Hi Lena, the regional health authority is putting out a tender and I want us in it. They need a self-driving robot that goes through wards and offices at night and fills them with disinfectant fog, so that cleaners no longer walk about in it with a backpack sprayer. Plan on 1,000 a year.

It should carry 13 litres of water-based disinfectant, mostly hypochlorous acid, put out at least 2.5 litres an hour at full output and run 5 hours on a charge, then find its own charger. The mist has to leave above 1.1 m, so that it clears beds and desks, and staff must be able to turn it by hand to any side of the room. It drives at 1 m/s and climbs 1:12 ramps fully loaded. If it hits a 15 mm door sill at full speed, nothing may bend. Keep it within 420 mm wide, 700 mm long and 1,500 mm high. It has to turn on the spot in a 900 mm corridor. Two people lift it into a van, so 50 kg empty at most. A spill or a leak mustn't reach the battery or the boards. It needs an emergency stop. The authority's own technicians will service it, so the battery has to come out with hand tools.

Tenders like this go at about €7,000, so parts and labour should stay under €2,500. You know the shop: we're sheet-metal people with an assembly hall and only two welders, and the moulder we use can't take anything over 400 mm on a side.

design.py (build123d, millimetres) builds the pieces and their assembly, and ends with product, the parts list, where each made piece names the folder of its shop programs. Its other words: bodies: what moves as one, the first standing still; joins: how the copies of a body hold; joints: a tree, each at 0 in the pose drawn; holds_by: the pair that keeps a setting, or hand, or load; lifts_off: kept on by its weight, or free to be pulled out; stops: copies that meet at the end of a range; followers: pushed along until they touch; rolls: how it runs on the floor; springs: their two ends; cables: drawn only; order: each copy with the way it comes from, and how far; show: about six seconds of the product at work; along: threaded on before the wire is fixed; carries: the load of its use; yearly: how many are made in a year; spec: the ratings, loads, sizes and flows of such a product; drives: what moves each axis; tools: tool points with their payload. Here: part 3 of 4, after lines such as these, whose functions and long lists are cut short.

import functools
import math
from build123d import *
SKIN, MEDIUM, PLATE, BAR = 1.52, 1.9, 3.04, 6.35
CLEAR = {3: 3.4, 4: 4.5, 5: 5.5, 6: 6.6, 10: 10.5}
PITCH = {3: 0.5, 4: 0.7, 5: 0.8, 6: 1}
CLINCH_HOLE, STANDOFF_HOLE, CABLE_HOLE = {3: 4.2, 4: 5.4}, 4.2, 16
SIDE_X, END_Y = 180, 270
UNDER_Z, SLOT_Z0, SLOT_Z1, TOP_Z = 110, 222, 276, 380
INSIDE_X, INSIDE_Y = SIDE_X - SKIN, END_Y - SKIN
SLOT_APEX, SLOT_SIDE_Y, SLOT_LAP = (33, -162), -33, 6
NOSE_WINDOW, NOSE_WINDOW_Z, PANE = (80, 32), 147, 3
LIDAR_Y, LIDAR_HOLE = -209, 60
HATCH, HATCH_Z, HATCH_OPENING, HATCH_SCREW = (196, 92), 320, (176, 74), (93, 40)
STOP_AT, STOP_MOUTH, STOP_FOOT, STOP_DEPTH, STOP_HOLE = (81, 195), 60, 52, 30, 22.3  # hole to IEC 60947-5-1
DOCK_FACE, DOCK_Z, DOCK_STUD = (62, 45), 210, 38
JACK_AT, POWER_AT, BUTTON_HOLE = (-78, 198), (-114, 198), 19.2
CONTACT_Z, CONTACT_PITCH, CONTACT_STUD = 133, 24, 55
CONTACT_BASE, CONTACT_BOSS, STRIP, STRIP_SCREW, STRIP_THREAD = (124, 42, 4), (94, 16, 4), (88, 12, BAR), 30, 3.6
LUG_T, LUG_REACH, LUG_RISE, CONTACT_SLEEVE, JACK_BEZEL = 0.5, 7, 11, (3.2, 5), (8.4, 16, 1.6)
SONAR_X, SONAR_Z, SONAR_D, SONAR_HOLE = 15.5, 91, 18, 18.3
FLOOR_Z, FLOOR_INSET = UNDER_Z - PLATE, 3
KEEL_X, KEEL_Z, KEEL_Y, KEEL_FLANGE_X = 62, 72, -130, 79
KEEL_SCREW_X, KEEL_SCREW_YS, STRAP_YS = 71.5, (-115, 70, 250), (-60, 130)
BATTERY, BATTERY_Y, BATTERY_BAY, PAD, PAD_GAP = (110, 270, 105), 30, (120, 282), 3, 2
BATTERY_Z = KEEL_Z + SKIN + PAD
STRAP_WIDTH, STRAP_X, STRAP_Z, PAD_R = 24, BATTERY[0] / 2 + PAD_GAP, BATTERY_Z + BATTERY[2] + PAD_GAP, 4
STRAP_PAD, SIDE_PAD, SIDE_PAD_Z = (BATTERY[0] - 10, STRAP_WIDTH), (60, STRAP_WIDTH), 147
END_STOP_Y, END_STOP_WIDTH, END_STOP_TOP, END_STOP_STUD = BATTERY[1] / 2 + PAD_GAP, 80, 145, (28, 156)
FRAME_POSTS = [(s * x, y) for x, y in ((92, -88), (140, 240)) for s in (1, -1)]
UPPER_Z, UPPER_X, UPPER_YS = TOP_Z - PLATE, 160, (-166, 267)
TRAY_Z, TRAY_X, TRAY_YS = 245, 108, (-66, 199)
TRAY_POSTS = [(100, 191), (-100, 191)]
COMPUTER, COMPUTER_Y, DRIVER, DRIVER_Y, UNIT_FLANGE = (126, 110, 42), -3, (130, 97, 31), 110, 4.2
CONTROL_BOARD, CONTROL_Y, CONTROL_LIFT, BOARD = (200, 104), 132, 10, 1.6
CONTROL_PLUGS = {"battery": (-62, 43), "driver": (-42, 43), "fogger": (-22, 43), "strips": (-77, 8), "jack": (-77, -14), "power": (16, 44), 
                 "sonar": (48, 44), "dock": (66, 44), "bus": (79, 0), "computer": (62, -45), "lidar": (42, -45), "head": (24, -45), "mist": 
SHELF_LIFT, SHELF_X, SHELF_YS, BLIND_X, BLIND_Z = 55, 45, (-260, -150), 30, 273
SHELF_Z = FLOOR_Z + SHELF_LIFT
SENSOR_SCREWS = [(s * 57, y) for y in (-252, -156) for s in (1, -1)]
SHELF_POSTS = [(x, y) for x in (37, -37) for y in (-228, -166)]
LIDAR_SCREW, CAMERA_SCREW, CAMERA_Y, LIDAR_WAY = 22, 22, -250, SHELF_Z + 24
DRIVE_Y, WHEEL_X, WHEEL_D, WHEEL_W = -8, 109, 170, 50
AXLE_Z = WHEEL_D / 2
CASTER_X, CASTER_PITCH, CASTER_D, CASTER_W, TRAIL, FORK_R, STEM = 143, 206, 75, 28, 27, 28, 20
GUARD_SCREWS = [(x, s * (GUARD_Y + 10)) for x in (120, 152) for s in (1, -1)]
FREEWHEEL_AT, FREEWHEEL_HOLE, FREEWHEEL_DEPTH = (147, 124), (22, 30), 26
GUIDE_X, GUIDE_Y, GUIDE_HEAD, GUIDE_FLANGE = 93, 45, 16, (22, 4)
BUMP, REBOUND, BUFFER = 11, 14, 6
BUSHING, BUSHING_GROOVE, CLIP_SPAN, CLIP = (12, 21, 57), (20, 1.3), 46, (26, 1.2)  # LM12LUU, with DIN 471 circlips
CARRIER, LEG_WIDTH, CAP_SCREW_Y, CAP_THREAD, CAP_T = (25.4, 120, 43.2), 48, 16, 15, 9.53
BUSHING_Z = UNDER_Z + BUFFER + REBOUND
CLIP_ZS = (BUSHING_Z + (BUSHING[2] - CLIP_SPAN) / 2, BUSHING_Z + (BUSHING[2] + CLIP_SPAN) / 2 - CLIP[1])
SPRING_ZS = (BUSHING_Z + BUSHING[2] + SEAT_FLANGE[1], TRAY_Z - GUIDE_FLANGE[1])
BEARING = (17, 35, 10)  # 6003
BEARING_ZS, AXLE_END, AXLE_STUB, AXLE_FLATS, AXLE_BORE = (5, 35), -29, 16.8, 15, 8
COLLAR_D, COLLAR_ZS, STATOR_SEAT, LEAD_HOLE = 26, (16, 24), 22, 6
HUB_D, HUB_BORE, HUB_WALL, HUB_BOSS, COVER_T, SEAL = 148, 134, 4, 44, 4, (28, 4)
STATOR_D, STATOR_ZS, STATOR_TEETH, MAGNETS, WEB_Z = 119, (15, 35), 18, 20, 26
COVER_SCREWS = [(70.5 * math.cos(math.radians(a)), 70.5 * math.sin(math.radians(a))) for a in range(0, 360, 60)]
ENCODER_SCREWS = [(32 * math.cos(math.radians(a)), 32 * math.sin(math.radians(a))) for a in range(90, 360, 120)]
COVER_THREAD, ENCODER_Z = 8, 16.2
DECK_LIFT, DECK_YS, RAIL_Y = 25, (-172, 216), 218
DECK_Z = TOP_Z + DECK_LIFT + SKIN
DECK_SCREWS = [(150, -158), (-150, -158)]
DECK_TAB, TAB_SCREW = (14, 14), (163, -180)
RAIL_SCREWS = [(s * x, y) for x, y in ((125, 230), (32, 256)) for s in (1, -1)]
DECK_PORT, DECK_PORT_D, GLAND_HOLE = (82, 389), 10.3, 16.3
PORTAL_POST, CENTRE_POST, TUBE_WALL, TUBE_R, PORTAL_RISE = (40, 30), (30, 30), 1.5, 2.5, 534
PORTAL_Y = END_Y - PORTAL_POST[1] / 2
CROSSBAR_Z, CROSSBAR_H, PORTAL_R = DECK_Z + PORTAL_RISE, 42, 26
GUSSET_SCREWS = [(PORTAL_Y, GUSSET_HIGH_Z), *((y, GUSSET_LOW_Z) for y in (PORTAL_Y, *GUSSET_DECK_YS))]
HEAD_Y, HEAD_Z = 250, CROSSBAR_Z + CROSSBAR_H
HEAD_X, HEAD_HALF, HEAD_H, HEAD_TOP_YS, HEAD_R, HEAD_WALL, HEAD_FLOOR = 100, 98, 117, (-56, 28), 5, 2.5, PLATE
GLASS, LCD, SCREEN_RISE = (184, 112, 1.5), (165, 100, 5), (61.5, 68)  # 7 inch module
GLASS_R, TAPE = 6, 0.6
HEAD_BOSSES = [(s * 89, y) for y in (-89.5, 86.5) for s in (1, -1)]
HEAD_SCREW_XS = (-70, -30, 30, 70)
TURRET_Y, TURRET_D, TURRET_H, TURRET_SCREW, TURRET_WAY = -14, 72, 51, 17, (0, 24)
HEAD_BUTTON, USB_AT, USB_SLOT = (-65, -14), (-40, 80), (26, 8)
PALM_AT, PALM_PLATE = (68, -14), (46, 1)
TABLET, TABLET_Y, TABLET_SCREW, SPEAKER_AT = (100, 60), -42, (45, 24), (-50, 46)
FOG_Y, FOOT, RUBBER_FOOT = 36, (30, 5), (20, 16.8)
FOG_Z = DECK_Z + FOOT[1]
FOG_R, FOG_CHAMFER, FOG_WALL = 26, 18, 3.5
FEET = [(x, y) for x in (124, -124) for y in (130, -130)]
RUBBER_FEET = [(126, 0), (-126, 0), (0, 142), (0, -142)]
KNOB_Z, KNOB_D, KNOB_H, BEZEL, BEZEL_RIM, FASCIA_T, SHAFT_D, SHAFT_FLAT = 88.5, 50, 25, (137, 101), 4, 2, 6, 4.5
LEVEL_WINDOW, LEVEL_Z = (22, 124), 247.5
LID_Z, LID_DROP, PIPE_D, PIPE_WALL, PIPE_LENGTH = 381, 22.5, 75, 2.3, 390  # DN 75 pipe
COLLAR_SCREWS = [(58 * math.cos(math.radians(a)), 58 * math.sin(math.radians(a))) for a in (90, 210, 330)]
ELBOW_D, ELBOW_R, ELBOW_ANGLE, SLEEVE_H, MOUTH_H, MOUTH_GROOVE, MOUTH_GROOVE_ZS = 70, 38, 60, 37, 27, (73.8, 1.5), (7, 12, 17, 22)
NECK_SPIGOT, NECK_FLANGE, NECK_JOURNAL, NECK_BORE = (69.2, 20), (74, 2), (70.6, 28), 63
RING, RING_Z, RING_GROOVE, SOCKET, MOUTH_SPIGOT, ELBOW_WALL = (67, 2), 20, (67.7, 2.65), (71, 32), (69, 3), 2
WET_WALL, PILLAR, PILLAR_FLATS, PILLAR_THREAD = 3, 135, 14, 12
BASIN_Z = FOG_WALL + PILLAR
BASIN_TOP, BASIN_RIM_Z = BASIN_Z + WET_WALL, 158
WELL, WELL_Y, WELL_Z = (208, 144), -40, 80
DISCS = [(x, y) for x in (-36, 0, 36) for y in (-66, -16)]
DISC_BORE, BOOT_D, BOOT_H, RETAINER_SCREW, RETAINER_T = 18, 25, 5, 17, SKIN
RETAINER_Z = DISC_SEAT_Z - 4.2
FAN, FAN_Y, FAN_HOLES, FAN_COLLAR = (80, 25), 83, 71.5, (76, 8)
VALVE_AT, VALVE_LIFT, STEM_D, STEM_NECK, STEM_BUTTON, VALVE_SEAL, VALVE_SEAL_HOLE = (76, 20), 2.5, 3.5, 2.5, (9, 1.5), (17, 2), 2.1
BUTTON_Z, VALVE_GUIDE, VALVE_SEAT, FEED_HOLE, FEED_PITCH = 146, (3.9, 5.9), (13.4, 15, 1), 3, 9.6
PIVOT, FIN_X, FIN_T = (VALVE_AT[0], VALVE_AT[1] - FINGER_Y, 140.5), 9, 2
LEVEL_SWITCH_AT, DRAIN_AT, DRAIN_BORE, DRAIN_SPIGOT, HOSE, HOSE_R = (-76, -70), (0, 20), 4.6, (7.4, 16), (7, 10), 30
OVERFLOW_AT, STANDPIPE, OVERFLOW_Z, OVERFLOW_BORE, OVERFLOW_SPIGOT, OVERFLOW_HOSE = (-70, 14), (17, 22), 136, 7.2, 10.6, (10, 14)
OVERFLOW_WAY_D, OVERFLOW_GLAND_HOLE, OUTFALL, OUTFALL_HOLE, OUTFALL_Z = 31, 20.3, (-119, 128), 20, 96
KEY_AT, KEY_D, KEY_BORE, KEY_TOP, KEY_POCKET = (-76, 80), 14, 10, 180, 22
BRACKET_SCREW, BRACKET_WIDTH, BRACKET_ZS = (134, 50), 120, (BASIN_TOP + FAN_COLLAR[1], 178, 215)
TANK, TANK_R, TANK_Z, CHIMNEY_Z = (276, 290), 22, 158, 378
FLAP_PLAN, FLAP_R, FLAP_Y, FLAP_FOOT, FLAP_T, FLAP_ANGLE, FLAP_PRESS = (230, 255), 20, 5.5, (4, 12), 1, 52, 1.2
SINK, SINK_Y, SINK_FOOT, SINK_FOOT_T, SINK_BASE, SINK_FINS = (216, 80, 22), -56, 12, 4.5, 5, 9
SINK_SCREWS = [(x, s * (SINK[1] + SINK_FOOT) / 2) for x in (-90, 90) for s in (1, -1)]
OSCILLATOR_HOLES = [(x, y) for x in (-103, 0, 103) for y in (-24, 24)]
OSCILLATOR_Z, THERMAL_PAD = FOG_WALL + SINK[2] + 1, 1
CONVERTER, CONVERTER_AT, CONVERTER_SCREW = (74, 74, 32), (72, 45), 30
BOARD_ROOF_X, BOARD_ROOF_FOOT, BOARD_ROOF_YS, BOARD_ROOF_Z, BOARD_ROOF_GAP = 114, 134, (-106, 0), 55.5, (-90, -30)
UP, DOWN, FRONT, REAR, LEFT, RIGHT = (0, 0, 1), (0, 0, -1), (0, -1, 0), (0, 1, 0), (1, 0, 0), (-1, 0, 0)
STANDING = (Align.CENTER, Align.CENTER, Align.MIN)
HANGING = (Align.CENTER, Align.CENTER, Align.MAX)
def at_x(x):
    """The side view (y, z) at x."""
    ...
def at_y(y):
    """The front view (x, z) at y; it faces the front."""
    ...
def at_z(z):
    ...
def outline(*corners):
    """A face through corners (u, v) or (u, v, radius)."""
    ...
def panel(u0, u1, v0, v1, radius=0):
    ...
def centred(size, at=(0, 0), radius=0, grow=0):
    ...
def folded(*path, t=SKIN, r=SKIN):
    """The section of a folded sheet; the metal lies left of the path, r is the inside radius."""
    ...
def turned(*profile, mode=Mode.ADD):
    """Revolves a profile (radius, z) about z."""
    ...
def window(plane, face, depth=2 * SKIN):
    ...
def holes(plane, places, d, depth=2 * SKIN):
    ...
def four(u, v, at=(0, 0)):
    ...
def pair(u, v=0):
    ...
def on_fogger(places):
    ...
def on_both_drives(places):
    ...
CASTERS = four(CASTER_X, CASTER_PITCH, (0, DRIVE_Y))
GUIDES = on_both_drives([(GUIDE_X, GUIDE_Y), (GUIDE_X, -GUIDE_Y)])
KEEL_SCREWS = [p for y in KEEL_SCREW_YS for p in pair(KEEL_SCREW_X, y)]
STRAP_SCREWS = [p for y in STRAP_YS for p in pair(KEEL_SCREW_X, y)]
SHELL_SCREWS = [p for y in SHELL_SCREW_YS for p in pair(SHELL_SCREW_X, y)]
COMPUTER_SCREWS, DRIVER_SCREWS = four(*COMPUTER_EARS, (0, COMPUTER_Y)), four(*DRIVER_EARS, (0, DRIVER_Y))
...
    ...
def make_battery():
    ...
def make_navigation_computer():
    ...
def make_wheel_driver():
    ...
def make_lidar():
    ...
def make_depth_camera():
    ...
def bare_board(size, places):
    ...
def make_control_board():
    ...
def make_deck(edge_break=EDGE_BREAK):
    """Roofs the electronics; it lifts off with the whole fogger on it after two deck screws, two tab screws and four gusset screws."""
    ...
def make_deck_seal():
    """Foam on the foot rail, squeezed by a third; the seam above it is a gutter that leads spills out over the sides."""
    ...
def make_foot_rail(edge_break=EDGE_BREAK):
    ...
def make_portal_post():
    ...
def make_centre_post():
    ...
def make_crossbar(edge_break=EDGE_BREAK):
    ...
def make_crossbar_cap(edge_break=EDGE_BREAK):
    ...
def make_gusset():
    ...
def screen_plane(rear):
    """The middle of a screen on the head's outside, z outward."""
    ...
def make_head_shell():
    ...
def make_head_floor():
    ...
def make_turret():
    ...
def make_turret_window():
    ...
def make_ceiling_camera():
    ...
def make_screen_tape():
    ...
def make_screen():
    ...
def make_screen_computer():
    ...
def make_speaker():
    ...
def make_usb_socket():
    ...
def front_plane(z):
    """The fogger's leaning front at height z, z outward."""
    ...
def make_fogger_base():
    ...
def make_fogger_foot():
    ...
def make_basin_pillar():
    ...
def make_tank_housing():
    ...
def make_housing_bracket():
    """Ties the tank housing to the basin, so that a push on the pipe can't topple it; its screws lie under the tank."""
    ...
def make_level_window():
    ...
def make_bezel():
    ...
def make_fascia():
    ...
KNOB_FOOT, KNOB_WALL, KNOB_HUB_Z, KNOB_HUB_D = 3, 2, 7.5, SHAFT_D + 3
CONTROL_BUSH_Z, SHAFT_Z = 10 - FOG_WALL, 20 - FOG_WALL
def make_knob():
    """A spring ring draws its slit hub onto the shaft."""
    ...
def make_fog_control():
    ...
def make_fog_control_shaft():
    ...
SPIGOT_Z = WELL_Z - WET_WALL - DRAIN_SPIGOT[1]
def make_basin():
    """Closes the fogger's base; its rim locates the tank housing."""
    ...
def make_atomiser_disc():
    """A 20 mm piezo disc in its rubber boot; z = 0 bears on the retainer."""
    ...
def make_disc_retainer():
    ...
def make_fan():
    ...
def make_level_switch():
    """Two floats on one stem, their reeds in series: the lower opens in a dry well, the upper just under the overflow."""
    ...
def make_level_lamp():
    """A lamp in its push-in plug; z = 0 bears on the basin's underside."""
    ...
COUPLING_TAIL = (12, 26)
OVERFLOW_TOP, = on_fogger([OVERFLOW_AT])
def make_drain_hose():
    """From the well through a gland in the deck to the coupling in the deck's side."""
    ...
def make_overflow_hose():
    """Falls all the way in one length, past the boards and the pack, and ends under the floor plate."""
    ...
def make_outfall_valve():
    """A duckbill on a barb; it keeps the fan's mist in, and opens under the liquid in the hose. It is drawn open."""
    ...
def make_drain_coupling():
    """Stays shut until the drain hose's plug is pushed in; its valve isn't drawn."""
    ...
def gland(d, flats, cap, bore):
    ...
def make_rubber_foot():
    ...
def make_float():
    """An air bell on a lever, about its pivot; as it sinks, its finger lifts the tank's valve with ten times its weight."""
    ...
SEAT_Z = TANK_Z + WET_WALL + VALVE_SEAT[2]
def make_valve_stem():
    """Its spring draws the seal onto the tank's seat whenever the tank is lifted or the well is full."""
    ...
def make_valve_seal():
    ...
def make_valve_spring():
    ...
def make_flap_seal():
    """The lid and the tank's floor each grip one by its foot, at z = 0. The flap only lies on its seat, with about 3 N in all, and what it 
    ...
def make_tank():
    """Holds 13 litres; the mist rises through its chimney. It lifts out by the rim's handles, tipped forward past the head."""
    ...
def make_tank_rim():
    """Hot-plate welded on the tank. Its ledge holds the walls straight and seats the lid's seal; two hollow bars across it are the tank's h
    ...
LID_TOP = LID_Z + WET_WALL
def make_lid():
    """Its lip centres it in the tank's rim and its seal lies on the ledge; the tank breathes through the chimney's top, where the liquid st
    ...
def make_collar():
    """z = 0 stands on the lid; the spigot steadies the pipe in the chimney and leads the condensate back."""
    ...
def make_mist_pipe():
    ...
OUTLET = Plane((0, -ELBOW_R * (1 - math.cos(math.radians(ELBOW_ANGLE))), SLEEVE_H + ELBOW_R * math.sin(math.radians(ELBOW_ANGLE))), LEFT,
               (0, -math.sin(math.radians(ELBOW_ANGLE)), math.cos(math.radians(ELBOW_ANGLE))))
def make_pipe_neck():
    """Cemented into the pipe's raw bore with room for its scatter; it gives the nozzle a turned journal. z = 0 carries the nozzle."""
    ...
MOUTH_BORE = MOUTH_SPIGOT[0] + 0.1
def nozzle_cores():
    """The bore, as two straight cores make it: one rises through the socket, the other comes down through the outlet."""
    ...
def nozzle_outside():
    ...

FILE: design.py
def make_nozzle():
    """Its socket turns on the pipe's neck; z = 0 sits on the neck's flange."""
    with BuildPart() as nozzle:
        add(nozzle_outside())
        for core in nozzle_cores():
            add(core, mode=Mode.SUBTRACT)
    return nozzle.part


def make_nozzle_mouth():
    """Cemented on the elbow's spigot."""
    root, half = MOUTH_GROOVE[0] / 2, MOUTH_GROOVE[1] / 2
    with BuildPart() as mouth:
        add(ring(MOUTH_BORE, PIPE_D, MOUTH_H))
        for z in MOUTH_GROOVE_ZS:
            turned((root, z - half), (PIPE_D, z - half), (PIPE_D, z + half), (root, z + half), mode=Mode.SUBTRACT)
    return mouth.part


def sink_section():
    """Corners (y, z) of the extruded heat sink: fins down, a foot on each side."""
    half, top, root = SINK[1] / 2, SINK[2], SINK[2] - SINK_BASE
    pitch = (SINK[1] - 3) / (SINK_FINS - 1)
    fins = [p for k in range(1, SINK_FINS - 1) for y in [k * pitch - half + 1.5] for p in ((y - 1.2, root), (y - 0.8, 3), (y + 0.8, 3), (y + 1.2, root))]
    leg = [(half - 3, root), (half - 3, 0), (half + SINK_FOOT, 0), (half + SINK_FOOT, SINK_FOOT_T), (half, SINK_FOOT_T), (half, top)]
    return [*fins, *leg, *((-y, z) for y, z in leg[::-1])]


def make_heat_sink():
    with BuildPart() as sink:
        extrude(at_x(0) * outline(*sink_section()), amount=SINK[0] / 2, both=True)
        holes(Plane.XY, SINK_SCREWS, 3, 5)
        holes(at_z(SINK[2]), OSCILLATOR_HOLES, 3, SINK_BASE)
    return sink.part


def make_thermal_pad():
    with BuildPart() as pad:
        extrude(centred(SINK, radius=1), amount=THERMAL_PAD)
        holes(Plane.XY, OSCILLATOR_HOLES, CLEAR[3])
    return pad.part


def make_board_roof():
    """Keeps the discs' drips off the oscillator board; leads come in at its front and rear, and the heat sink's air leaves between its feet."""
    x, foot, (front, rear) = BOARD_ROOF_X, BOARD_ROOF_FOOT, BOARD_ROOF_YS
    with BuildPart() as roof:
        section = folded((-foot, FOG_WALL), (-x, FOG_WALL), (-x, BOARD_ROOF_Z), (x, BOARD_ROOF_Z), (x, FOG_WALL), (foot, FOG_WALL))
        extrude(at_y(rear) * section, amount=rear - front)
        window(at_x(0), panel(*BOARD_ROOF_GAP, 0, 30), foot + 1)
        holes(at_z(FOG_WALL), ROOF_SCREWS, CLEAR[3])
    return roof.part


def make_fog_converter():
    """A potted unit in a finned case; it holds the discs' supply at 36 V from a full pack to a flat one."""
    with BuildPart() as converter:
        extrude(centred(CONVERTER, radius=4), amount=CONVERTER[2])
        with Locations(at_z(CONVERTER[2])), GridLocations(8, 1, 8, 1):
            Box(5, CONVERTER[1], 8, align=HANGING, mode=Mode.SUBTRACT)
        holes(Plane.XY, four(CONVERTER_SCREW, CONVERTER_SCREW), 3, 7)
    return converter.part


def make_oscillator_board():
    return bare_board(SINK, OSCILLATOR_HOLES)


# Standard parts

def button_screw(d, length):
    """ISO 7380."""
    head, high = {3: (5.7, 1.65), 4: (7.6, 2.2), 5: (9.5, 2.75), 6: (10.5, 3.3)}[d]
    with BuildPart() as screw:
        turned((0, -length), (0.38 * d, -length), (d / 2, 0.12 * d - length), (d / 2, 0), (head / 2, 0), (head / 2, 0.15 * high), (0.45 * head, 0.45 * high), (0.25 * head, high), (0, high))
        with BuildSketch(at_z(high)):
            RegularPolygon(0.3 * d, 6, major_radius=False)
        extrude(amount=-0.6 * high, mode=Mode.SUBTRACT)
    return screw.part


def cap_screw(d, length):
    """ISO 4762."""
    head = {5: 8.5, 6: 10}[d]
    with BuildPart() as screw:
        turned((0, -length), (0.4 * d, -length), (d / 2, 0.1 * d - length), (d / 2, 0), (head / 2, 0), (head / 2, 0.9 * d), (0.45 * head, d), (0, d))
        with BuildSketch(at_z(d)):
            RegularPolygon(5 * d / 12, 6, major_radius=False)
        extrude(amount=-0.55 * d, mode=Mode.SUBTRACT)
    return screw.part


def tapping_screw(d, length):
    head, high = 1.9 * d, 0.83 * d
    with BuildPart() as screw:
        turned((0, -length), (0.1 * d, -length), (d / 2, 0.8 * d - length), (d / 2, 0), (head / 2, 0), (head / 2, 0.55 * high), (0.33 * head, high), (0, high))
        for size in ((d, 0.25 * d), (0.25 * d, d)):
            window(at_z(high), centred(size), high / 2)
    return screw.part


def nut(d, flats, high, collar=0):
    with BuildPart() as part:
        extrude(hexagon(flats), amount=high)
        if collar:
            Cylinder(0.45 * flats, high + collar, align=STANDING)
        holes(Plane.XY, [(0, 0)], d, high + collar)
    return part.part


SPACER_THREAD = 12


def spacer(d, length):
    """A hexagon spacer, tapped at both ends."""
    with BuildPart() as part:
        extrude(hexagon(d + 3), amount=length)
        for z in (0, length):
            holes(at_z(z), [(0, 0)], d, SPACER_THREAD)
    return part.part


def clinch_nut(d):
    body, high = {3: (6.3, 1.5), 4: (7.9, 2)}[d]
    with BuildPart() as part:
        turned((d / 2, -0.9), (CLINCH_HOLE[d] / 2, -0.9), (CLINCH_HOLE[d] / 2, 0), (body / 2, 0), (body / 2, high), (d / 2, high))
    return part.part


def stud(d, length):
    with BuildPart() as part:
        turned((0, 0), (d / 2, 0), (d / 2, length - 0.12 * d), (0.38 * d, length), (0, length))
    return part.part


def make_nozzle_seal():
    with BuildPart() as seal:
        Torus(sum(RING) / 2, RING[1] / 2)
    return seal.part


# Where things stand

def facing(point, way):
    return Location(Plane(point, z_dir=way))


def standing(places, z, way=UP, frame=Location()):
    return [frame * facing((x, y, z), way) for x, y in places]


def on_rear(x, z):
    return Location(Plane((x, INSIDE_Y, z), RIGHT, REAR))


DRIVES = [Location((0, DRIVE_Y, 0), turn) for turn in (0, 180)]
HUBS = [drive * Location(Plane((WHEEL_X, 0, AXLE_Z), UP, LEFT)) for drive in DRIVES]
SWIVELS = [Location((x, y, 0), 180 if y > 0 else 0) for x, y in CASTERS]
CASTER_AXLES = [swivel * Location(Plane((0, TRAIL, CASTER_D / 2), REAR, LEFT)) for swivel in SWIVELS]
SLOT_WALLS = [Location(Plane((s * (INSIDE_X + SLOT_APEX[0] - 1) / 2, (SLOT_SIDE_Y + SLOT_APEX[1]) / 2, (SLOT_Z0 + SLOT_Z1) / 2), (s * SLOT_RUN[0], SLOT_RUN[1], 0), (SLOT_RUN[1], -s * SLOT_RUN[0], 0))) for s in (1, -1)]
CONTACTS, STOP = on_rear(0, CONTACT_Z), on_rear(*STOP_AT) * Pos(0, 0, -STOP_DEPTH)
HEAD, FOGGER = Pos(0, HEAD_Y, HEAD_Z), Pos(0, FOG_Y, FOG_Z)
TURRET, KNOB = HEAD * Pos(0, TURRET_Y, HEAD_H), FOGGER * Location(front_plane(KNOB_Z))
SCREENS = [HEAD * Location(screen_plane(rear)) * Pos(0, 0, TAPE) for rear in (0, 1)]
PIPE_Z = FOG_Z + LID_TOP + WET_WALL
NOZZLE, VALVE = Pos(0, FOG_Y, PIPE_Z + PIPE_LENGTH + NECK_FLANGE[1]), FOGGER * Pos(*VALVE_AT)
PORT = Location(Plane((-SIDE_X, *DECK_PORT), REAR, RIGHT))
END_STOPS = [Location((0, BATTERY_Y, 0), turn) for turn in (0, 180)]
SIDE_PADS = [*(Location(Plane((s * STRAP_X, y, SIDE_PAD_Z), UP, (-s, 0, 0))) for y in STRAP_YS for s in (1, -1)),
             *(stop * Location(Plane((0, END_STOP_Y, END_STOP_TOP - 3 - SIDE_PAD[1] / 2), LEFT, FRONT)) for stop in END_STOPS)]

TRAY_TOP, SHELF_TOP, CONTROL_Z = TRAY_Z + MEDIUM, SHELF_Z + SKIN, TRAY_Z + CONTROL_LIFT
CAP_Z = AXLE_Z - AXLE_FLATS / 2

if __name__ == "__main__":
    m3x6, m3x8, m3x12, m4x8, m4x10, m5x10, m6x12 = (button_screw(*size) for size in ((3, 6), (3, 8), (3, 12), (4, 8), (4, 10), (5, 10), (6, 12)))
    short_tapper, long_tapper, fan_tapper, m6x20 = tapping_screw(2.9, 9.5), tapping_screw(2.9, 13), tapping_screw(3.5, 32), cap_screw(6, 20)
    m3_nut, m10_nut, button_nut, m8_nut = nut(3, 5.5, 2.4, 1.6), nut(10, 16, 8.4, 3), nut(19, 22, 3), nut(8, 13, 4)
    inner_ring, outer_ring = ring(BEARING[0], 22.8, BEARING[2]), ring(23.3, BEARING[1], BEARING[2])
    m3_clinch, m4_clinch, sheet_grommet, plate_grommet = clinch_nut(3), clinch_nut(4), grommet(2), grommet(3.2)
    push_button, stop_nut, screen, flap_seal = make_push_button(), nut(22, 27, 5), make_screen(), make_flap_seal()
    copies = lambda piece, places: [place * piece for place in places]
    assembly = Compound(children=[
        Location() * make_floor_plate(),  # Floor plate-1
        *copies(make_caster_rib(), [Pos(*at, UNDER_Z) for at in FRONT_CASTERS]),  # Caster rib
        *copies(m4_clinch, standing(FLOOR_NUTS, UNDER_Z)),  # Floor nut
        *copies(stud(4, 12), standing(STRAP_SCREWS + END_STOP_STUDS, FLOOR_Z)),  # Strap stud
        Location() * make_keel(),  # Keel-1
        *copies(m4x8, standing(KEEL_SCREWS, FLOOR_Z - SKIN, DOWN)),  # Keel screw
        Pos(0, BATTERY_Y, KEEL_Z + SKIN) * make_battery_pad(),  # Battery pad-1
        Pos(0, BATTERY_Y, BATTERY_Z) * make_battery(),  # Battery-1
        *copies(make_battery_strap(), [Pos(0, y) for y in STRAP_YS]),  # Battery strap
        *copies(make_strap_pad(), [Pos(0, y, STRAP_Z) for y in STRAP_YS]),  # Strap pad
        *copies(make_battery_stop(), END_STOPS),  # Battery stop
        *copies(make_side_pad(), SIDE_PADS),  # Side pad
        *copies(nut(4, 7, 3.2, 1.8), standing(STRAP_SCREWS, UNDER_Z + SKIN) + standing(END_STOP_STUDS, UNDER_Z + PLATE)),  # Strap nut
        *copies(make_frame_post(), standing(FRAME_POSTS, UNDER_Z)),  # Frame post
        *copies(make_tray_post(), standing(TRAY_POSTS, UNDER_Z)),  # Tray post
        *copies(m6x12, standing(FRAME_POSTS + TRAY_POSTS + GUIDES, FLOOR_Z, DOWN)),  # Post screw
        *copies(plate_grommet, standing(FLOOR_WAYS, UNDER_Z)),  # Floor grommet
        Pos(*OUTFALL, UNDER_Z) * grommet(3.2, OUTFALL_HOLE, OVERFLOW_HOSE[1]),  # Outfall grommet-1
        *copies(make_freewheel_switch(), [Pos(*at, FLOOR_Z) * Rot(0, 180, 0) for at in pair(*FREEWHEEL_AT)]),  # Freewheel switch
        *copies(make_caster_stem(), SWIVELS),  # Caster stem
        *copies(make_caster_fork(), SWIVELS),  # Caster fork
        *copies(make_caster_wheel(), CASTER_AXLES),  # Caster wheel
        *copies(m10_nut, [Pos(*at, UNDER_Z + PLATE * (at in FRONT_CASTERS)) for at in CASTERS]),  # Caster nut
        *copies(make_guide_rod(), standing(GUIDES, UNDER_Z)),  # Guide rod
        *copies(ring(BUSHING[0] - 0.4, 22, BUFFER), standing(GUIDES, UNDER_Z)),  # Rebound buffer
        *copies(ring(BUSHING[0] - 0.4, GUIDE_HEAD, BUFFER), standing(GUIDES, BUMP_Z)),  # Bump buffer
        *copies(make_ball_bushing(), standing(GUIDES, BUSHING_Z)),  # Ball bushing
        *copies(make_bushing_clip(), [Pos(*at, z) for z in CLIP_ZS for at in GUIDES]),  # Bushing clip
        *copies(make_spring_seat(), standing(GUIDES, BUSHING_Z + BUSHING[2])),  # Spring seat
        *copies(make_suspension_spring(), standing(GUIDES, SPRING_ZS[0])),  # Suspension spring
        *copies(make_wheel_carrier(), [drive * Pos(GUIDE_X, 0) for drive in DRIVES]),  # Wheel carrier
        *copies(make_axle_cap(), [drive * Pos(GUIDE_X, 0, CAP_Z) for drive in DRIVES]),  # Axle cap
        *copies(m6x20, standing(on_both_drives([(GUIDE_X, CAP_SCREW_Y), (GUIDE_X, -CAP_SCREW_Y)]), CAP_Z - CAP_T, DOWN)),  # Cap screw
        *copies(make_axle(), HUBS),  # Axle
        *copies(ring(5.4, LEAD_HOLE + 0.2, 10), [hub * facing((s * AXLE_BORE / 2, 0, LEAD_Z), (s, 0, 0)) for hub in HUBS for s in (1, -1)]),  # Lead sleeve
        *copies(make_stator(), HUBS),  # Hub motor stator
        *copies(make_encoder_board(), HUBS),  # Encoder board
        *copies(button_screw(3, 14), [p for hub in HUBS for p in standing(ENCODER_SCREWS, ENCODER_Z, DOWN, hub)]),  # Encoder screw
        *copies(make_magnet_ring(), HUBS),  # Hub motor rotor
        *copies(ring(HUB_BOSS + 0.06, 54, 4), [hub * Pos(0, 0, COVER_TOP - 4) for hub in HUBS]),  # Encoder ring
        *copies(inner_ring, [hub * Pos(0, 0, z) for hub in HUBS for z in BEARING_ZS]),  # Bearing inner ring
        *copies(outer_ring, [hub * Pos(0, 0, z) for hub in HUBS for z in BEARING_ZS]),  # Bearing outer ring
        *copies(ring(BEARING[0], *SEAL), HUBS),  # Lip seal
        *copies(make_hub_shell(), HUBS),  # Hub shell
        *copies(make_hub_cover(), HUBS),  # Hub cover
        *copies(button_screw(3, 10), [p for hub in HUBS for p in standing(COVER_SCREWS, 0, DOWN, hub)]),  # Cover screw
        *copies(make_tyre(), HUBS),  # Tyre
        *copies(make_wheel_guard(), DRIVES),  # Wheel guard
        *copies(m4x8, standing(on_both_drives(GUARD_SCREWS), FLOOR_Z - SKIN, DOWN)),  # Guard screw
        Location() * make_electronics_tray(),  # Electronics tray-1
        *copies(m4_clinch, standing(COMPUTER_SCREWS, TRAY_Z, DOWN) + standing(DRIVER_SCREWS, TRAY_TOP)),  # Tray nut
        *copies(m6x12, standing(TRAY_POSTS + GUIDES, TRAY_TOP)),  # Tray screw
        Pos(0, COMPUTER_Y, TRAY_TOP) * make_navigation_computer(),  # Navigation computer-1
        *copies(m4x10, standing(COMPUTER_SCREWS, TRAY_TOP + UNIT_FLANGE)),  # Computer screw
        Pos(0, DRIVER_Y, TRAY_Z) * Rot(0, 180, 0) * make_wheel_driver(),  # Wheel driver-1
        *copies(m4x10, standing(DRIVER_SCREWS, TRAY_Z - UNIT_FLANGE, DOWN)),  # Driver screw
        *copies(ring(3, STANDOFF_HOLE, CONTROL_LIFT), standing(BOARD_POSTS, TRAY_Z)),  # Board standoff
        Pos(0, CONTROL_Y, CONTROL_Z) * make_control_board(),  # Control board-1
        *copies(m3x6, standing(BOARD_POSTS, CONTROL_Z + BOARD)),  # Board screw
        Location() * make_sensor_cover(),  # Sensor cover-1
        *copies(m4x8, standing(SENSOR_SCREWS, FLOOR_Z - MEDIUM, DOWN)),  # Sensor cover screw
        *copies(spacer(4, SHELF_LIFT), standing(SHELF_POSTS, FLOOR_Z)),  # Shelf spacer
        Location() * make_sensor_shelf(),  # Sensor shelf-1
        facing((0, SHELF_YS[1], LIDAR_WAY), REAR) * sheet_grommet,  # Shelf grommet-1
        *copies(m4x8, standing(SHELF_POSTS, SHELF_TOP) + standing(SHELF_POSTS, FLOOR_Z - MEDIUM, DOWN)),  # Shelf screw
        Pos(0, LIDAR_Y, SHELF_TOP) * make_lidar(),  # Lidar-1
        *copies(m3x6, standing(four(LIDAR_SCREW, LIDAR_SCREW, (0, LIDAR_Y)), SHELF_Z, DOWN)),  # Lidar screw
        Pos(0, CAMERA_Y, SHELF_Z) * make_depth_camera(),  # Depth camera-1
        *copies(m3x6, standing(pair(CAMERA_SCREW, CAMERA_Y), SHELF_TOP)),  # Camera screw
        Location() * make_left_panel(),  # Left panel-1
        Location() * make_right_panel(),  # Right panel-1
        Location() * make_rear_panel(),  # Rear panel-1
        Location() * make_lower_nose(),  # Lower nose-1
        Location() * make_upper_nose(),  # Upper nose-1
        Location() * make_slot_floor(),  # Slot floor-1
        *copies(make_slot_wall(), SLOT_WALLS),  # Slot wall
        STOP * make_stop_cup(),  # Stop cup-1
        *copies(m4_clinch, standing(SHELL_SCREWS, UNDER_Z + SKIN)),  # Shell nut
        *copies(m4x8, standing(SHELL_SCREWS, FLOOR_Z, DOWN)),  # Shell screw
        *copies(m4_clinch, standing(pair(*TAB_SCREW), TOP_Z - SKIN, DOWN)),  # Nose nut
        Location(Plane((0, -INSIDE_Y, NOSE_WINDOW_Z), RIGHT, REAR)) * make_nose_window(),  # Nose window-1
        on_rear(0, HATCH_Z) * Pos(0, 0, SKIN) * make_hatch(),  # Hatch-1
        *copies(m3x6, [facing((x, END_Y + SKIN, z), REAR) for x, z in HATCH_SCREWS]),  # Hatch screw
        *copies(m3_clinch, [facing((x, INSIDE_Y, z), FRONT) for x, z in HATCH_SCREWS]),  # Hatch nut
        *copies(stud(3, 12), [facing((x, END_Y, z), FRONT) for x, z in REAR_STUDS]),  # Panel stud
        *copies(m3_nut, [facing((x, INSIDE_Y - CONTACT_BASE[2], z), FRONT) for x, z in REAR_STUDS]),  # Stud nut
        CONTACTS * make_contact_block(),  # Contact block-1
        *copies(make_charging_strip(), [CONTACTS * Pos(0, s * CONTACT_PITCH / 2, CONTACT_BOSS[2]) for s in (1, -1)]),  # Charging strip
        *copies(make_ring_terminal(), [on_rear(-STRIP_SCREW, CONTACT_Z + s * CONTACT_PITCH / 2) * Pos(0, 0, -CONTACT_BASE[2]) * Rot(0, 180, 0) for s in (1, -1)]),  # Ring terminal
        *copies(ring(3.2, 7, LUG_T), standing(STRIP_SCREWS[2:], -CONTACT_BASE[2], DOWN, CONTACTS)),  # Strip washer
        *copies(ring(*CONTACT_SLEEVE, CONTACT_BASE[2] + CONTACT_BOSS[2]), standing(STRIP_SCREWS, -CONTACT_BASE[2], UP, CONTACTS)),  # Contact sleeve
        *copies(ring(3.2, 7, LUG_T), standing(STRIP_SCREWS, -CONTACT_BASE[2] - LUG_T, DOWN, CONTACTS)),  # Spring washer
        *copies(m3x12, standing(STRIP_SCREWS, -CONTACT_BASE[2] - 2 * LUG_T, DOWN, CONTACTS)),  # Strip screw
        on_rear(0, DOCK_Z) * make_dock_sensor(),  # Dock sensor-1
        *copies(make_sonar(), [on_rear(x, z) for x, z in pair(SONAR_X, SONAR_Z)]),  # Sonar
        STOP * make_stop_switch(),  # Stop switch-1
        STOP * make_stop_button(),  # Emergency stop button-1
        STOP * facing((0, 0, -CUP_T), DOWN) * stop_nut,  # Stop nut-1
        on_rear(*POWER_AT) * Pos(0, 0, SKIN) * push_button,  # Power button-1
        on_rear(*POWER_AT) * facing((0, 0, 0), DOWN) * button_nut,  # Button nut-1
        on_rear(*JACK_AT) * Pos(0, 0, SKIN) * ring(*JACK_BEZEL),  # Jack bezel-1
        on_rear(*JACK_AT) * Pos(0, 0, SKIN + JACK_BEZEL[2]) * make_charging_jack(),  # Charging jack-1
        on_rear(*JACK_AT) * facing((0, 0, 0), DOWN) * m8_nut,  # Jack nut-1
        Location() * make_upper_plate(),  # Upper plate-1
        *copies(m6x12, standing(FRAME_POSTS, TOP_Z)),  # Upper screw
        Pos(0, PORTAL_Y, TOP_Z) * plate_grommet,  # Upper grommet-1
        Pos(0, 0, TOP_Z) * make_window_lip(),  # Window lip-1
        *copies(spacer(5, DECK_LIFT), standing(DECK_POSTS, TOP_Z)),  # Deck spacer
        *copies(m5x10, standing(DECK_POSTS, UPPER_Z, DOWN)),  # Spacer screw
        Location() * make_deck(),  # Deck-1
        *copies(m4x8, standing(pair(*TAB_SCREW), TOP_Z + SKIN)),  # Tab screw
        *copies(gland(16, 19, 21.2, HOSE[1]), standing(on_fogger(FOG_WAYS), DECK_Z)),  # Deck gland
        *copies(nut(16, 22, 5), standing(on_fogger(FOG_WAYS), DECK_Z - SKIN, DOWN)),  # Gland nut
        PORT * make_drain_coupling(),  # Drain coupling-1
        PORT * Pos(0, 0, -SKIN - 3) * nut(10, 13, 3),  # Coupling nut-1
        Location() * make_drain_hose(),  # Drain hose-1
        *copies(ring(HOSE[1] - 0.2, HOSE[1] + 1.4, 6), [FOGGER * Pos(*DRAIN_AT, SPIGOT_Z + 4), PORT * Pos(0, 0, 4 - COUPLING_TAIL[1])]),  # Hose clip
        Pos(*OVERFLOW_TOP, DECK_Z) * gland(20, 24, 26, OVERFLOW_HOSE[1]),  # Overflow gland-1
        facing((*OVERFLOW_TOP, DECK_Z - SKIN), DOWN) * nut(20, 26, 6),  # Overflow gland nut-1
        Location() * make_overflow_hose(),  # Overflow hose-1
        FOGGER * Pos(*OVERFLOW_AT, SPIGOT_Z + 4) * ring(OVERFLOW_HOSE[1] - 0.2, OVERFLOW_HOSE[1] + 1.4, 6),  # Overflow clip-1
        Pos(*OUTFALL, OUTFALL_Z) * make_outfall_valve(),  # Outfall valve-1
        *copies(m5x10, standing(DECK_SCREWS + RAIL_SCREWS, DECK_Z)),  # Deck screw
        Location() * make_foot_rail(),  # Foot rail-1
        Location(at_y(RAIL_Y)) * make_deck_seal(),  # Deck seal-1
        facing((0, PORTAL_Y, DECK_Z - SKIN), DOWN) * sheet_grommet,  # Rail grommet-1
        *copies(make_portal_post(), [Location((s * (SIDE_X - PORTAL_POST[0] / 2), PORTAL_Y, DECK_Z), 90 - 90 * s) for s in (1, -1)]),  # Portal post
        Pos(0, PORTAL_Y, DECK_Z) * make_centre_post(),  # Centre post-1
        Pos(0, PORTAL_Y, CROSSBAR_Z) * make_crossbar(),  # Crossbar-1
        Pos(0, PORTAL_Y, CROSSBAR_Z) * make_crossbar_cap(),  # Crossbar cap-1
        *copies(make_gusset(), [Pos(SIDE_X, 0), Pos(-SIDE_X - SKIN, 0)]),  # Gusset
        *copies(m3x6, [facing((s * (SIDE_X + SKIN), y, z), (s, 0, 0)) for s in (1, -1) for y, z in GUSSET_SCREWS]),  # Gusset screw
        *copies(m3_clinch, [facing((s * (SIDE_X - (TUBE_WALL if z > DECK_Z else SKIN)), y, z), (-s, 0, 0)) for s in (1, -1) for y, z in GUSSET_SCREWS]),  # Gusset nut
        *copies(m4_clinch, standing([(x, PORTAL_Y) for x in HEAD_SCREW_XS], HEAD_Z - MEDIUM, DOWN)),  # Head nut
        HEAD * make_head_floor(),  # Head floor-1
        *copies(m4x8, standing([(x, PORTAL_Y) for x in HEAD_SCREW_XS], HEAD_Z + HEAD_FLOOR)),  # Head screw
        Pos(0, PORTAL_Y, HEAD_Z) * sheet_grommet,  # Head grommet-1
        HEAD * Pos(0, TABLET_Y, HEAD_FLOOR) * make_screen_computer(),  # Screen computer-1
        *copies(m3x8, standing(four(*TABLET_SCREW, (0, TABLET_Y)), 0, DOWN, HEAD)),  # Tablet screw
        HEAD * Pos(*SPEAKER_AT, HEAD_FLOOR) * make_speaker(),  # Speaker-1
        HEAD * Pos(*USB_AT) * make_usb_socket(),  # USB socket-1
        HEAD * make_head_shell(),  # Head shell-1
        *copies(short_tapper, standing(HEAD_BOSSES, 0, DOWN, HEAD)),  # Head shell screw
        *copies(make_screen_tape(), [HEAD * Location(screen_plane(rear)) for rear in (0, 1)]),  # Screen tape
        SCREENS[0] * screen,  # Face screen-1
        SCREENS[1] * screen,  # Touch screen-1
        HEAD * Pos(*HEAD_BUTTON, HEAD_H) * push_button,  # Start button-1
        HEAD * facing((*HEAD_BUTTON, HEAD_H - HEAD_WALL), DOWN) * button_nut,  # Button nut-2
        HEAD * Pos(*PALM_AT, HEAD_H) * ring(STOP_HOLE, *PALM_PLATE),  # Stop plate-1
        HEAD * Pos(*PALM_AT, HEAD_H + PALM_PLATE[1]) * make_palm_button(),  # Palm button-1
        HEAD * facing((*PALM_AT, HEAD_H - HEAD_WALL), DOWN) * stop_nut,  # Stop nut-2
        TURRET * make_turret(),  # Turret-1
        TURRET * Pos(0, 0, HEAD_WALL) * make_ceiling_camera(),  # Ceiling camera-1
        *copies(long_tapper, standing(pair(TURRET_SCREW), HEAD_WALL + 2, UP, TURRET)),  # Turret screw
        TURRET * Pos(0, 0, TURRET_H - PANE) * make_turret_window(),  # Turret window-1
        *copies(make_fogger_foot(), standing(on_fogger(FEET), DECK_Z)),  # Fogger foot
        FOGGER * make_fogger_base(),  # Fogger base-1
        *copies(make_rubber_foot(), standing(RUBBER_FEET, 0, UP, FOGGER)),  # Rubber foot
        *copies(button_screw(5, 20), standing(on_fogger(FEET), DECK_Z - SKIN, DOWN)),  # Pillar screw
        *copies(make_basin_pillar(), standing(FEET, FOG_WALL, UP, FOGGER)),  # Basin pillar
        FOGGER * Pos(0, SINK_Y, FOG_WALL) * make_heat_sink(),  # Heat sink-1
        *copies(m3x8, standing(SINK_SCREWS, 0, DOWN, FOGGER * Pos(0, SINK_Y))),  # Sink screw
        FOGGER * Pos(0, SINK_Y, OSCILLATOR_Z - THERMAL_PAD) * make_thermal_pad(),  # Thermal pad-1
        FOGGER * Pos(0, SINK_Y, OSCILLATOR_Z) * make_oscillator_board(),  # Oscillator board-1
        *copies(m3x8, standing(OSCILLATOR_HOLES, OSCILLATOR_Z + BOARD, UP, FOGGER * Pos(0, SINK_Y))),  # Oscillator screw
        FOGGER * make_board_roof(),  # Board roof-1
        *copies(button_screw(3, 10), standing(ROOF_SCREWS, 0, DOWN, FOGGER)),  # Roof screw
        *copies(m3_nut, standing(ROOF_SCREWS, FOG_WALL + SKIN, UP, FOGGER)),  # Roof nut
        FOGGER * Pos(*CONVERTER_AT, FOG_WALL) * make_fog_converter(),  # Fog converter-1
        *copies(m3x8, standing(CONVERTER_SCREWS, 0, DOWN, FOGGER)),  # Converter screw
        KNOB * make_bezel(),  # Bezel-1
        KNOB * make_fascia(),  # Fascia-1
        KNOB * make_fog_control(),  # Fog control-1
        KNOB * make_fog_control_shaft(),  # Fog control shaft-1
        KNOB * nut(10, 16, 5),  # Control nut-1
        KNOB * make_knob(),  # Knob-1
        KNOB * Pos(0, 0, KNOB_HUB_Z + 0.5) * ring(KNOB_HUB_D, KNOB_HUB_D + 1, 4),  # Knob ring-1
        FOGGER * make_basin(),  # Basin-1
        *copies(ring(5.3, 10, 1), standing(FEET, BASIN_TOP, UP, FOGGER)),  # Basin washer
        *copies(cap_screw(5, 12), standing(FEET, BASIN_TOP + 1, UP, FOGGER)),  # Basin screw
        *copies(make_atomiser_disc(), standing(DISCS, RETAINER_Z, UP, FOGGER)),  # Atomiser disc
        *copies(make_disc_retainer(), [FOGGER * Pos(x, y, RETAINER_Z) for x, y in DISCS]),  # Disc retainer
        *copies(short_tapper, standing(RETAINER_SCREWS, RETAINER_Z - RETAINER_T, DOWN, FOGGER)),  # Retainer screw
        FOGGER * Pos(0, FAN_Y, BASIN_Z - FAN[1]) * make_fan(),  # Fan-1
        *copies(fan_tapper, standing(FAN_SCREWS, BASIN_Z - FAN[1], DOWN, FOGGER)),  # Fan screw
        FOGGER * Pos(*LEVEL_SWITCH_AT, WELL_Z) * make_level_switch(),  # Level switch-1
        FOGGER * facing((*LEVEL_SWITCH_AT, WELL_Z - WET_WALL), DOWN) * m8_nut,  # Switch nut-1
        FOGGER * Pos(*KEY_AT, BASIN_Z) * make_level_lamp(),  # Level lamp-1
        FOGGER * Pos(PIVOT) * make_float(),  # Float-1
        FOGGER * make_tank_housing(),  # Tank housing-1
        *copies(make_housing_bracket(), [FOGGER * Rot(0, 0, turn) for turn in (0, 180)]),  # Housing bracket
        *copies(short_tapper, standing(BRACKET_SCREWS, BRACKET_ZS[0] + SKIN, UP, FOGGER)),  # Bracket screw
        FOGGER * Location(front_plane(LEVEL_Z)) * Pos(0, 0, -FOG_WALL - PANE) * make_level_window(),  # Level window-1
        FOGGER * make_tank(),  # Tank-1
        FOGGER * make_tank_rim(),  # Tank rim-1
        FOGGER * Pos(0, FLAP_Y, TANK_Z) * flap_seal,  # Flap seal-1
        VALVE * Pos(0, 0, BUTTON_Z) * make_valve_stem(),  # Valve stem-1
        VALVE * Pos(0, 0, BUTTON_Z + STEM_BUTTON[1]) * make_valve_spring(),  # Valve spring-1
        VALVE * Pos(0, 0, SEAT_Z) * make_valve_seal(),  # Valve seal-1
        FOGGER * make_lid(),  # Lid-1
        FOGGER * Pos(0, 0, LID_Z) * flap_seal,  # Flap seal-2
        FOGGER * Pos(0, 0, LID_TOP) * make_collar(),  # Collar-1
        *copies(short_tapper, standing(COLLAR_SCREWS, LID_Z, DOWN, FOGGER)),  # Collar screw
        Pos(0, FOG_Y, PIPE_Z) * make_mist_pipe(),  # Mist pipe-1
        NOZZLE * make_pipe_neck(),  # Pipe neck-1
        NOZZLE * Pos(0, 0, RING_Z) * make_nozzle_seal(),  # Nozzle seal-1
        NOZZLE * make_nozzle(),  # Nozzle-1
        NOZZLE * Location(OUTLET) * make_nozzle_mouth(),  # Nozzle mouth-1
    ])

# Bill of materials

WHITE, BLACK, ZINC, SHEET = "#f4f4f6 paint", "black paint", "zinc steel", "steel DC01"
WHITE_PLASTIC, BLACK_PLASTIC, ALUMINIUM = "#f4f4f6 plastic", "black plastic", "aluminium 6061-T6"

MADE = {
    (SHEET, WHITE): ["Left panel", "Right panel", "Rear panel", "Lower nose", "Upper nose", "Slot floor", "Slot wall", "Stop cup", "Hatch", "Deck", "Foot rail", "Crossbar", "Crossbar cap", "Gusset", "Sensor shelf"],
    ("mild steel S235", WHITE): ["Portal post", "Centre post"],
    (SHEET, BLACK): ["Keel", "Wheel guard", "Sensor cover"],
    ("mild steel S235", BLACK): ["Floor plate", "Caster rib"],
    (SHEET, ZINC): ["Battery strap", "Electronics tray"],
    ("mild steel S235", ZINC): ["Upper plate", "Battery stop"],
    ("structural steel S355", ZINC): ["Axle cap"],
    ("aluminium 5052-H32", WHITE): ["Head floor"],
    ("aluminium 5052-H32", "aluminium"): ["Bezel"],
    (ALUMINIUM, "aluminium"): ["Frame post", "Tray post", "Basin pillar"],
    (ALUMINIUM, "black anodised aluminium"): ["Wheel carrier", "Hub cover"],
    ("aluminium 6063-T6", "aluminium"): ["Heat sink"],
    ("aluminium A356", BLACK): ["Hub shell"],
    ("steel C45", "blackened steel"): ["Axle"],
    ("steel C45", "steel"): ["Guide rod"],
    ("stainless steel 316", "stainless steel"): ["Disc retainer", "Housing bracket", "Valve stem", "Board roof"],
    ("stainless steel 304", "stainless steel"): ["Valve spring"],
    ("spring steel", "steel"): ["Suspension spring"],
    ("brass C360", "brass"): ["Charging strip"],
    ("acetal (POM)", WHITE_PLASTIC): ["Spring seat"],
    ("acetal (POM)", BLACK_PLASTIC): ["Contact block", "Fogger foot"],
    ("ABS", WHITE_PLASTIC): ["Fogger base", "Tank housing", "Head shell", "Turret", "Knob", "Collar", "Nozzle"],
    ("PP", WHITE_PLASTIC): ["Basin", "Float"],
    ("PP", BLACK_PLASTIC): ["Lid"],
    ("PP", "#3a3c40 plastic"): ["Tank", "Tank rim"],  # a clarified grade with a smoke tint; the level lamp lights the liquid in it
    ("PVC", WHITE_PLASTIC): ["Mist pipe", "Pipe neck", "Nozzle mouth"],
    ("acrylic", "#2a2a2c plastic"): ["Nose window", "Level window", "Turret window", "Fascia"],  # tinted; the cameras' panes pass infrared
    ("rubber NR", "black rubber"): ["Tyre"],
    ("foam", "black foam"): ["Battery pad", "Strap pad", "Side pad", "Deck seal", "Window lip", "Screen tape"],
    ("silicone", "grey rubber"): ["Thermal pad", "Valve seal", "Flap seal"],
    ("FR4", "green"): ["Control board", "Oscillator board"],
}
# Machine screws have a locking patch, which isn't in their names
STANDARD = {
    "ISO7380 M3x6": ["Board screw", "Lidar screw", "Camera screw", "Hatch screw", "Gusset screw"],
    "ISO7380 M3x8": ["Sink screw", "Oscillator screw", "Converter screw", "Tablet screw"],
    "ISO7380 M3x10": ["Cover screw"],
    "ISO7380 M3x12": ["Strip screw"],
    "ISO7380 M3x14": ["Encoder screw"],
    "ISO7380 M4x8": ["Keel screw", "Guard screw", "Shell screw", "Sensor cover screw", "Shelf screw", "Tab screw", "Head screw"],
    "ISO7380 M4x10": ["Computer screw", "Driver screw"],
    "ISO7380 M5x10": ["Deck screw", "Spacer screw"],
    "ISO7380 M5x20": ["Pillar screw"],
    "ISO7380 M6x12": ["Post screw", "Tray screw", "Upper screw"],
    "ISO4762 M6x20": ["Cap screw"],
    "ISO7089 M3": ["Strip washer"],
    "DIN137 M3": ["Spring washer"],
    "TAPPING 2.9x9.5": ["Head shell screw"],
    "TAPPING 2.9x13": ["Turret screw"],
    "ISO10511 M3": ["Stud nut"],
    "ISO10511 M4": ["Strap nut"],
    "ISO7040 M10": ["Caster nut"],
    "ISO4035 M8x1": ["Jack nut", "Switch nut"],
    "ISO4035 M10x0.75": ["Control nut"],
    "CLINCH M3": ["Hatch nut", "Gusset nut"],
    "CLINCH M4": ["Floor nut", "Shell nut", "Nose nut", "Tray nut", "Head nut"],
    "STUD M3x12": ["Panel stud"],
    "STUD M4x12": ["Strap stud"],
    "STANDOFF M3x10": ["Board standoff"],
    "BEARING 6003": ["Bearing inner ring", "Bearing outer ring"],
    "JACK 5.5x2.1": ["Charging jack"],
    "GLAND M16": ["Deck gland"],
    "FOOT 20x5": ["Rubber foot"],
    "NYLON M8": ["Jack bezel"],
}
# What the disinfectant or its mist can reach is of A4 stainless steel
STAINLESS = {
    "ISO4762 M5x12": ["Basin screw"],
    "ISO7380 M3x10": ["Roof screw"],
    "ISO10511 M3": ["Roof nut"],
    "TAPPING 2.9x9.5": ["Retainer screw", "Collar screw", "Bracket screw"],
    "TAPPING 3.5x32": ["Fan screw"],
}


def thread(male, d, z0, z1, at=(0, 0), pitch=None):
    return {"male": male, "d": d, "pitch": pitch or PITCH[d], "from": [*at, z0], "to": [*at, z1]}


def unit(name, finish, material, grams, threads=()):
    return {"bought": name, "finish": finish, "material": material, "grams": grams, **({"threads": list(threads)} if threads else {})}


def hex_spacer(d, length, grams):
    return unit(f"hexagon spacer M{d} x {length}, female-female", ZINC, "steel", grams, [thread(False, d, 0, SPACER_THREAD), thread(False, d, length, length - SPACER_THREAD)])


CASTER = "swivel castor 75 mm, M10 stem, ball race, polyurethane tread, 40 kg"
MOTOR = "frameless outer-rotor brushless motor 36 V 150 W, 5 Nm rated, 12 Nm peak, with three Hall sensors in the stator's slots"
STOP_SWITCH = "emergency stop button 22 mm, latching, normally closed, 3 A"
FOG_CONTROL = "potentiometer 10k with off position and three detents, 6 mm flatted shaft"
SCREEN = "7 inch LCD with touch glass, 1024 x 600, 2 W"
SHEET_GROMMET, PLATE_GROMMET = (unit(f"grommet for a 16 mm hole in {t} mm sheet, TPE", "black rubber", "TPE", 1) for t in (2, 3))
BUTTON_THREAD = [thread(True, 19, 0, -14, pitch=1)]
BOUGHT = {
    "Battery": unit("lithium battery 37 V 28 Ah, 10S8P of 3.5 Ah cells, with protection board and thermistor", "#2456a6 plastic", "PVC", 4600),
    "Caster stem": unit(CASTER, "blackened steel", "steel", 90, [thread(True, 10, FLOOR_Z, FLOOR_Z + STEM, pitch=1.5)]),
    "Caster fork": unit(CASTER, BLACK_PLASTIC, "PA6-GF30", 100),
    "Caster wheel": unit(CASTER, "black rubber", "TPU", 110),
    "Hub motor stator": unit(MOTOR, "copper", "electrical steel", 1050, [thread(False, 3, WEB_Z, WEB_Z + 5, at) for at in ENCODER_SCREWS]),
    "Hub motor rotor": unit(MOTOR, "steel", "steel", 440),
    "Encoder board": unit("magnetic encoder read head, 1024 lines, 5 V", "green", "FR4", 14),
    "Encoder ring": unit("magnetic encoder pole ring 44 x 54 x 4", "#3a302a plastic", "ferrite", 12),
    "Lip seal": unit("shaft seal 17 x 28 x 4, NBR", "black rubber", "rubber NBR", 4),
    "Rebound buffer": unit("polyurethane buffer ring 12 x 22 x 6", "black rubber", "TPU", 2),
    "Bump buffer": unit("polyurethane buffer ring 12 x 16 x 6", "black rubber", "TPU", 1),
    "Ball bushing": unit("linear ball bushing LM12LUU, 12 x 21 x 57, sealed and greased", "steel", "bearing steel 100Cr6", 80),
    "Bushing clip": {**unit("circlip DIN 471 21 x 1.2", "blackened steel", "spring steel", 1.5), "flexible": True},
    "Floor grommet": PLATE_GROMMET, "Upper grommet": PLATE_GROMMET,
    "Head grommet": SHEET_GROMMET, "Shelf grommet": SHEET_GROMMET, "Rail grommet": SHEET_GROMMET,
    "Outfall grommet": unit("grommet for a 20 mm hole in 3 mm sheet, 14 mm bore, TPE", "black rubber", "TPE", 1.5),
    "Freewheel switch": unit("three-pole rocker switch 16 A, snap-in for a 22 x 30 cut-out, splash-proof", BLACK_PLASTIC, "PA6", 18),
    "Lead sleeve": unit("silicone sleeve 5.4 x 6.2", "grey rubber", "silicone", 0.2),
    "Ring terminal": unit("crimp ring terminal M3, angled, for 1.5 mm2", "tin", "copper", 0.5),
    "Contact sleeve": unit("brass spacer sleeve 3.2 x 5 x 8, tinned", "tin", "brass", 0.8),
    "Navigation computer": unit("fanless navigation computer 12 V 10 W with inertial sensor, USB and Ethernet", "dark grey paint", "aluminium", 560),
    "Wheel driver": unit("two-channel hub servo driver 24 to 48 V, 15 A a channel, 30 A peak, RS-485", BLACK, "aluminium", 420),
    "Lidar": unit("2D lidar scanner 20 m, 270 degrees, 12 V 2 W", BLACK_PLASTIC, "PC", 190, [thread(False, 3, 0, 7, at) for at in four(LIDAR_SCREW, LIDAR_SCREW)]),
    "Depth camera": unit("depth camera 90 x 25 x 25, USB, 2 W", BLACK, "aluminium", 75, [thread(False, 3, 0, -7, at) for at in pair(CAMERA_SCREW)]),
    "Dock sensor": unit("infrared docking receiver 12 V 0.2 W", BLACK_PLASTIC, "PC", 45),
    "Sonar": unit("ultrasonic range sensor 18 mm, push-in, 12 V 0.2 W", "#e6e6e8 plastic", "ABS", 10),
    "Stop switch": unit(STOP_SWITCH, BLACK_PLASTIC, "PA6", 30, [thread(True, 22, 0, -14, pitch=1)]),
    "Emergency stop button": unit(STOP_SWITCH, "#d01c1c plastic", "PA6", 8),
    "Stop nut": unit("panel nut M22 x 1", BLACK_PLASTIC, "PA6", 2, [thread(False, 22, 0, 5, pitch=1)]),
    "Palm button": unit("emergency stop palm button 22 mm with a 40 mm head, latching, normally closed, 3 A", "#d01c1c plastic", "PA6", 45, [thread(True, 22, 0, -14, pitch=1)]),
    "Stop plate": unit("yellow emergency stop plate 46 mm for a 22 mm button", "#f2c81c plastic", "PVC", 2),
    "Power button": unit("latching push-button switch 19 mm, 48 V 3 A", WHITE_PLASTIC, "PC", 18, BUTTON_THREAD),
    "Start button": unit("momentary push-button switch 19 mm with green ring light", "#5c8f35 plastic", "PC", 18, BUTTON_THREAD),
    "Button nut": unit("panel nut M19 x 1", "nickel", "brass", 3, [thread(False, 19, 0, 3, pitch=1)]),
    "Shelf spacer": hex_spacer(4, SHELF_LIFT, 16),
    "Deck spacer": hex_spacer(5, DECK_LIFT, 7),
    "Screen computer": unit("Android screen computer 12 V 4 W, 8 GB, with wireless", "green", "FR4", 85, [thread(False, 3, 0, 7, at) for at in four(*TABLET_SCREW)]),
    "Face screen": unit(SCREEN, "#cdf6fa plastic", "glass", 190),
    "Touch screen": unit(SCREEN, BLACK_PLASTIC, "glass", 190),
    "Speaker": unit("loudspeaker 40 mm, 4 ohm 3 W, with adhesive gasket", "blackened steel", "steel", 25),
    "USB socket": unit("USB A panel socket, snap-in", BLACK_PLASTIC, "PA6", 6),
    "Ceiling camera": unit("infrared ceiling camera, USB, 1 W", BLACK_PLASTIC, "ABS", 25),
    "Fog control": unit(FOG_CONTROL, "steel", "steel", 16, [thread(True, 10, -FOG_WALL, CONTROL_BUSH_Z, pitch=0.75)]),
    "Fog control shaft": unit(FOG_CONTROL, "aluminium", "aluminium", 2),
    "Knob ring": unit("compression spring clip for a knob hub of 9 mm", "blackened steel", "spring steel", 0.5),
    "Fog converter": unit("buck-boost DC-DC converter, 28 to 48 V in, 36 V 4 A out, potted, with leads", "aluminium", "aluminium", 280,
                          [thread(False, 3, 0, 7, at) for at in four(CONVERTER_SCREW, CONVERTER_SCREW)]),
    "Atomiser disc": unit("glazed piezo atomiser disc 20 mm, 1.7 MHz, 500 mL/h, in a silicone boot", "grey rubber", "silicone", 5),
    "Fan": unit("brushless fan 80 x 25, 48 V 4 W, runs from 28 to 56 V, coated", BLACK_PLASTIC, "PBT-GF30", 85),
    "Level switch": unit("two-point float level switch, low and high reed contacts 0.5 A, M8 stem with seal", WHITE_PLASTIC, "PP", 14, [thread(True, 8, 0, -12, pitch=1)]),
    "Level lamp": unit("wired white LED lamp 5 mm, 8 mA, in a silicone push-in plug for a 10 mm hole", "white rubber", "silicone", 2),
    "Basin washer": unit("bonded sealing washer M5, A4 stainless steel with an EPDM lip", "stainless steel", "stainless steel 316", 0.5),
    "Gland nut": unit("lock nut M16 x 1.5 for a cable gland", BLACK_PLASTIC, "PA6", 2, [thread(False, 16, 0, 5, pitch=1.5)]),
    "Drain hose": {**unit("silicone hose 7 x 10", "white rubber", "silicone", 15), "tube": HOSE[1]},
    "Hose clip": unit("ear clip for a 10 mm hose, stainless", "stainless steel", "stainless steel 304", 1.5),
    "Drain coupling": unit("self-sealing quick coupling, panel socket M10 x 1 with a barb for a 7 mm hose, EPDM seals", BLACK_PLASTIC, "PP", 5, [thread(True, 10, 0, -COUPLING_TAIL[0], pitch=1)]),
    "Overflow hose": {**unit("silicone hose 10 x 14", "black rubber", "silicone", 40), "tube": OVERFLOW_HOSE[1]},
    "Overflow clip": unit("ear clip for a 14 mm hose, stainless", "stainless steel", "stainless steel 304", 2),
    "Overflow gland": unit("cable gland M20 x 1.5 for 10 to 14 mm, with its sealing ring", BLACK_PLASTIC, "PA6", 10, [thread(True, 20, 0, -8, pitch=1.5)]),
    "Overflow gland nut": unit("lock nut M20 x 1.5 for a cable gland", BLACK_PLASTIC, "PA6", 3, [thread(False, 20, 0, 6, pitch=1.5)]),
    "Outfall valve": unit("duckbill check valve with a barb for a 10 mm hose, silicone lips, opens at 3 mbar", BLACK_PLASTIC, "PP", 2),
    "Coupling nut": unit("panel nut M10 x 1", "nickel", "brass", 2, [thread(False, 10, 0, 3, pitch=1)]),
    "Nozzle seal": {"bought": "ORING 67x2", "material": "silicone"},  # 40 Shore A, greased, squeezed by 11%
}


# Harness

def cable(d, *corners, finish="black rubber", bodies=(), bend=4):
    """A cable along straight runs with rounded corners. bodies: those of its first points, if they aren't on the chassis."""
    points = [Vector(c) for c in corners]
    ways = [(b - a).normalized() for a, b in zip(points, points[1:])]
    through = [(points[0], ways[0])]
    for k in range(1, len(ways)):
        room = min((points[k] - points[k - 1]).length * (0.95 if k == 1 else 0.48), (points[k + 1] - points[k]).length * (0.95 if k == len(ways) - 1 else 0.48))
        reach = min(bend * d * math.tan(math.radians(ways[k - 1].get_angle(ways[k]) / 2)), room)
        through += [(points[k] - ways[k - 1] * reach, ways[k - 1]), (points[k] + ways[k] * reach, ways[k])]
    through.append((points[-1], ways[-1]))
    on = [*bodies, *["chassis"] * len(through)]
    return {"d": d, "finish": finish, "through": [[body, [round(v, 2) for v in p], [round(v, 3) for v in w]] for body, (p, w) in zip(on, through)]}


def two_leads(*corners):
    return [cable(1.4, *(Vector(c) + Vector(s, 0, 0) for c in corners), finish=colour) for s, colour in ((1, "red rubber"), (-1, "black rubber"))]


def plug(name, rise, shift=0):
    """Out of a plug of the control board."""
    x, y = CONTROL_PLUGS[name]
    return [(x + shift, y + CONTROL_Y, CONTROL_Z + BOARD), (x + shift, y + CONTROL_Y, CONTROL_Z + rise)]


def fog(x, y, z):
    return (x, y + FOG_Y, z + FOG_Z)


def head(x, y, z):
    return (x, y + HEAD_Y, z + HEAD_Z)


def fog_plug(at, rise):
    """Down into a plug of the oscillator board."""
    return [fog(at[0], at[1] + SINK_Y, OSCILLATOR_Z + rise), fog(at[0], at[1] + SINK_Y, OSCILLATOR_Z + BOARD)]


def round_roof(x, y, plug_x, edge_y):
    """Over the oscillator board's roof and down past its edge, lower than the plug's rise, so that drips fall off there."""
    over = BOARD_ROOF_Z + 4.5
    return [fog(x, y, over), fog(plug_x, edge_y, over), fog(plug_x, edge_y, OSCILLATOR_Z + 8)]


def tablet(x, y, rise):
    """Down onto the screen computer."""
    return [head(x, TABLET_Y + y, rise), head(x, TABLET_Y + y, HEAD_FLOOR + 8 + BOARD)]


def screen_back(rear, depth):
    return tuple((SCREENS[rear] * Pos(0, 0, -LCD[2] - depth)).position)
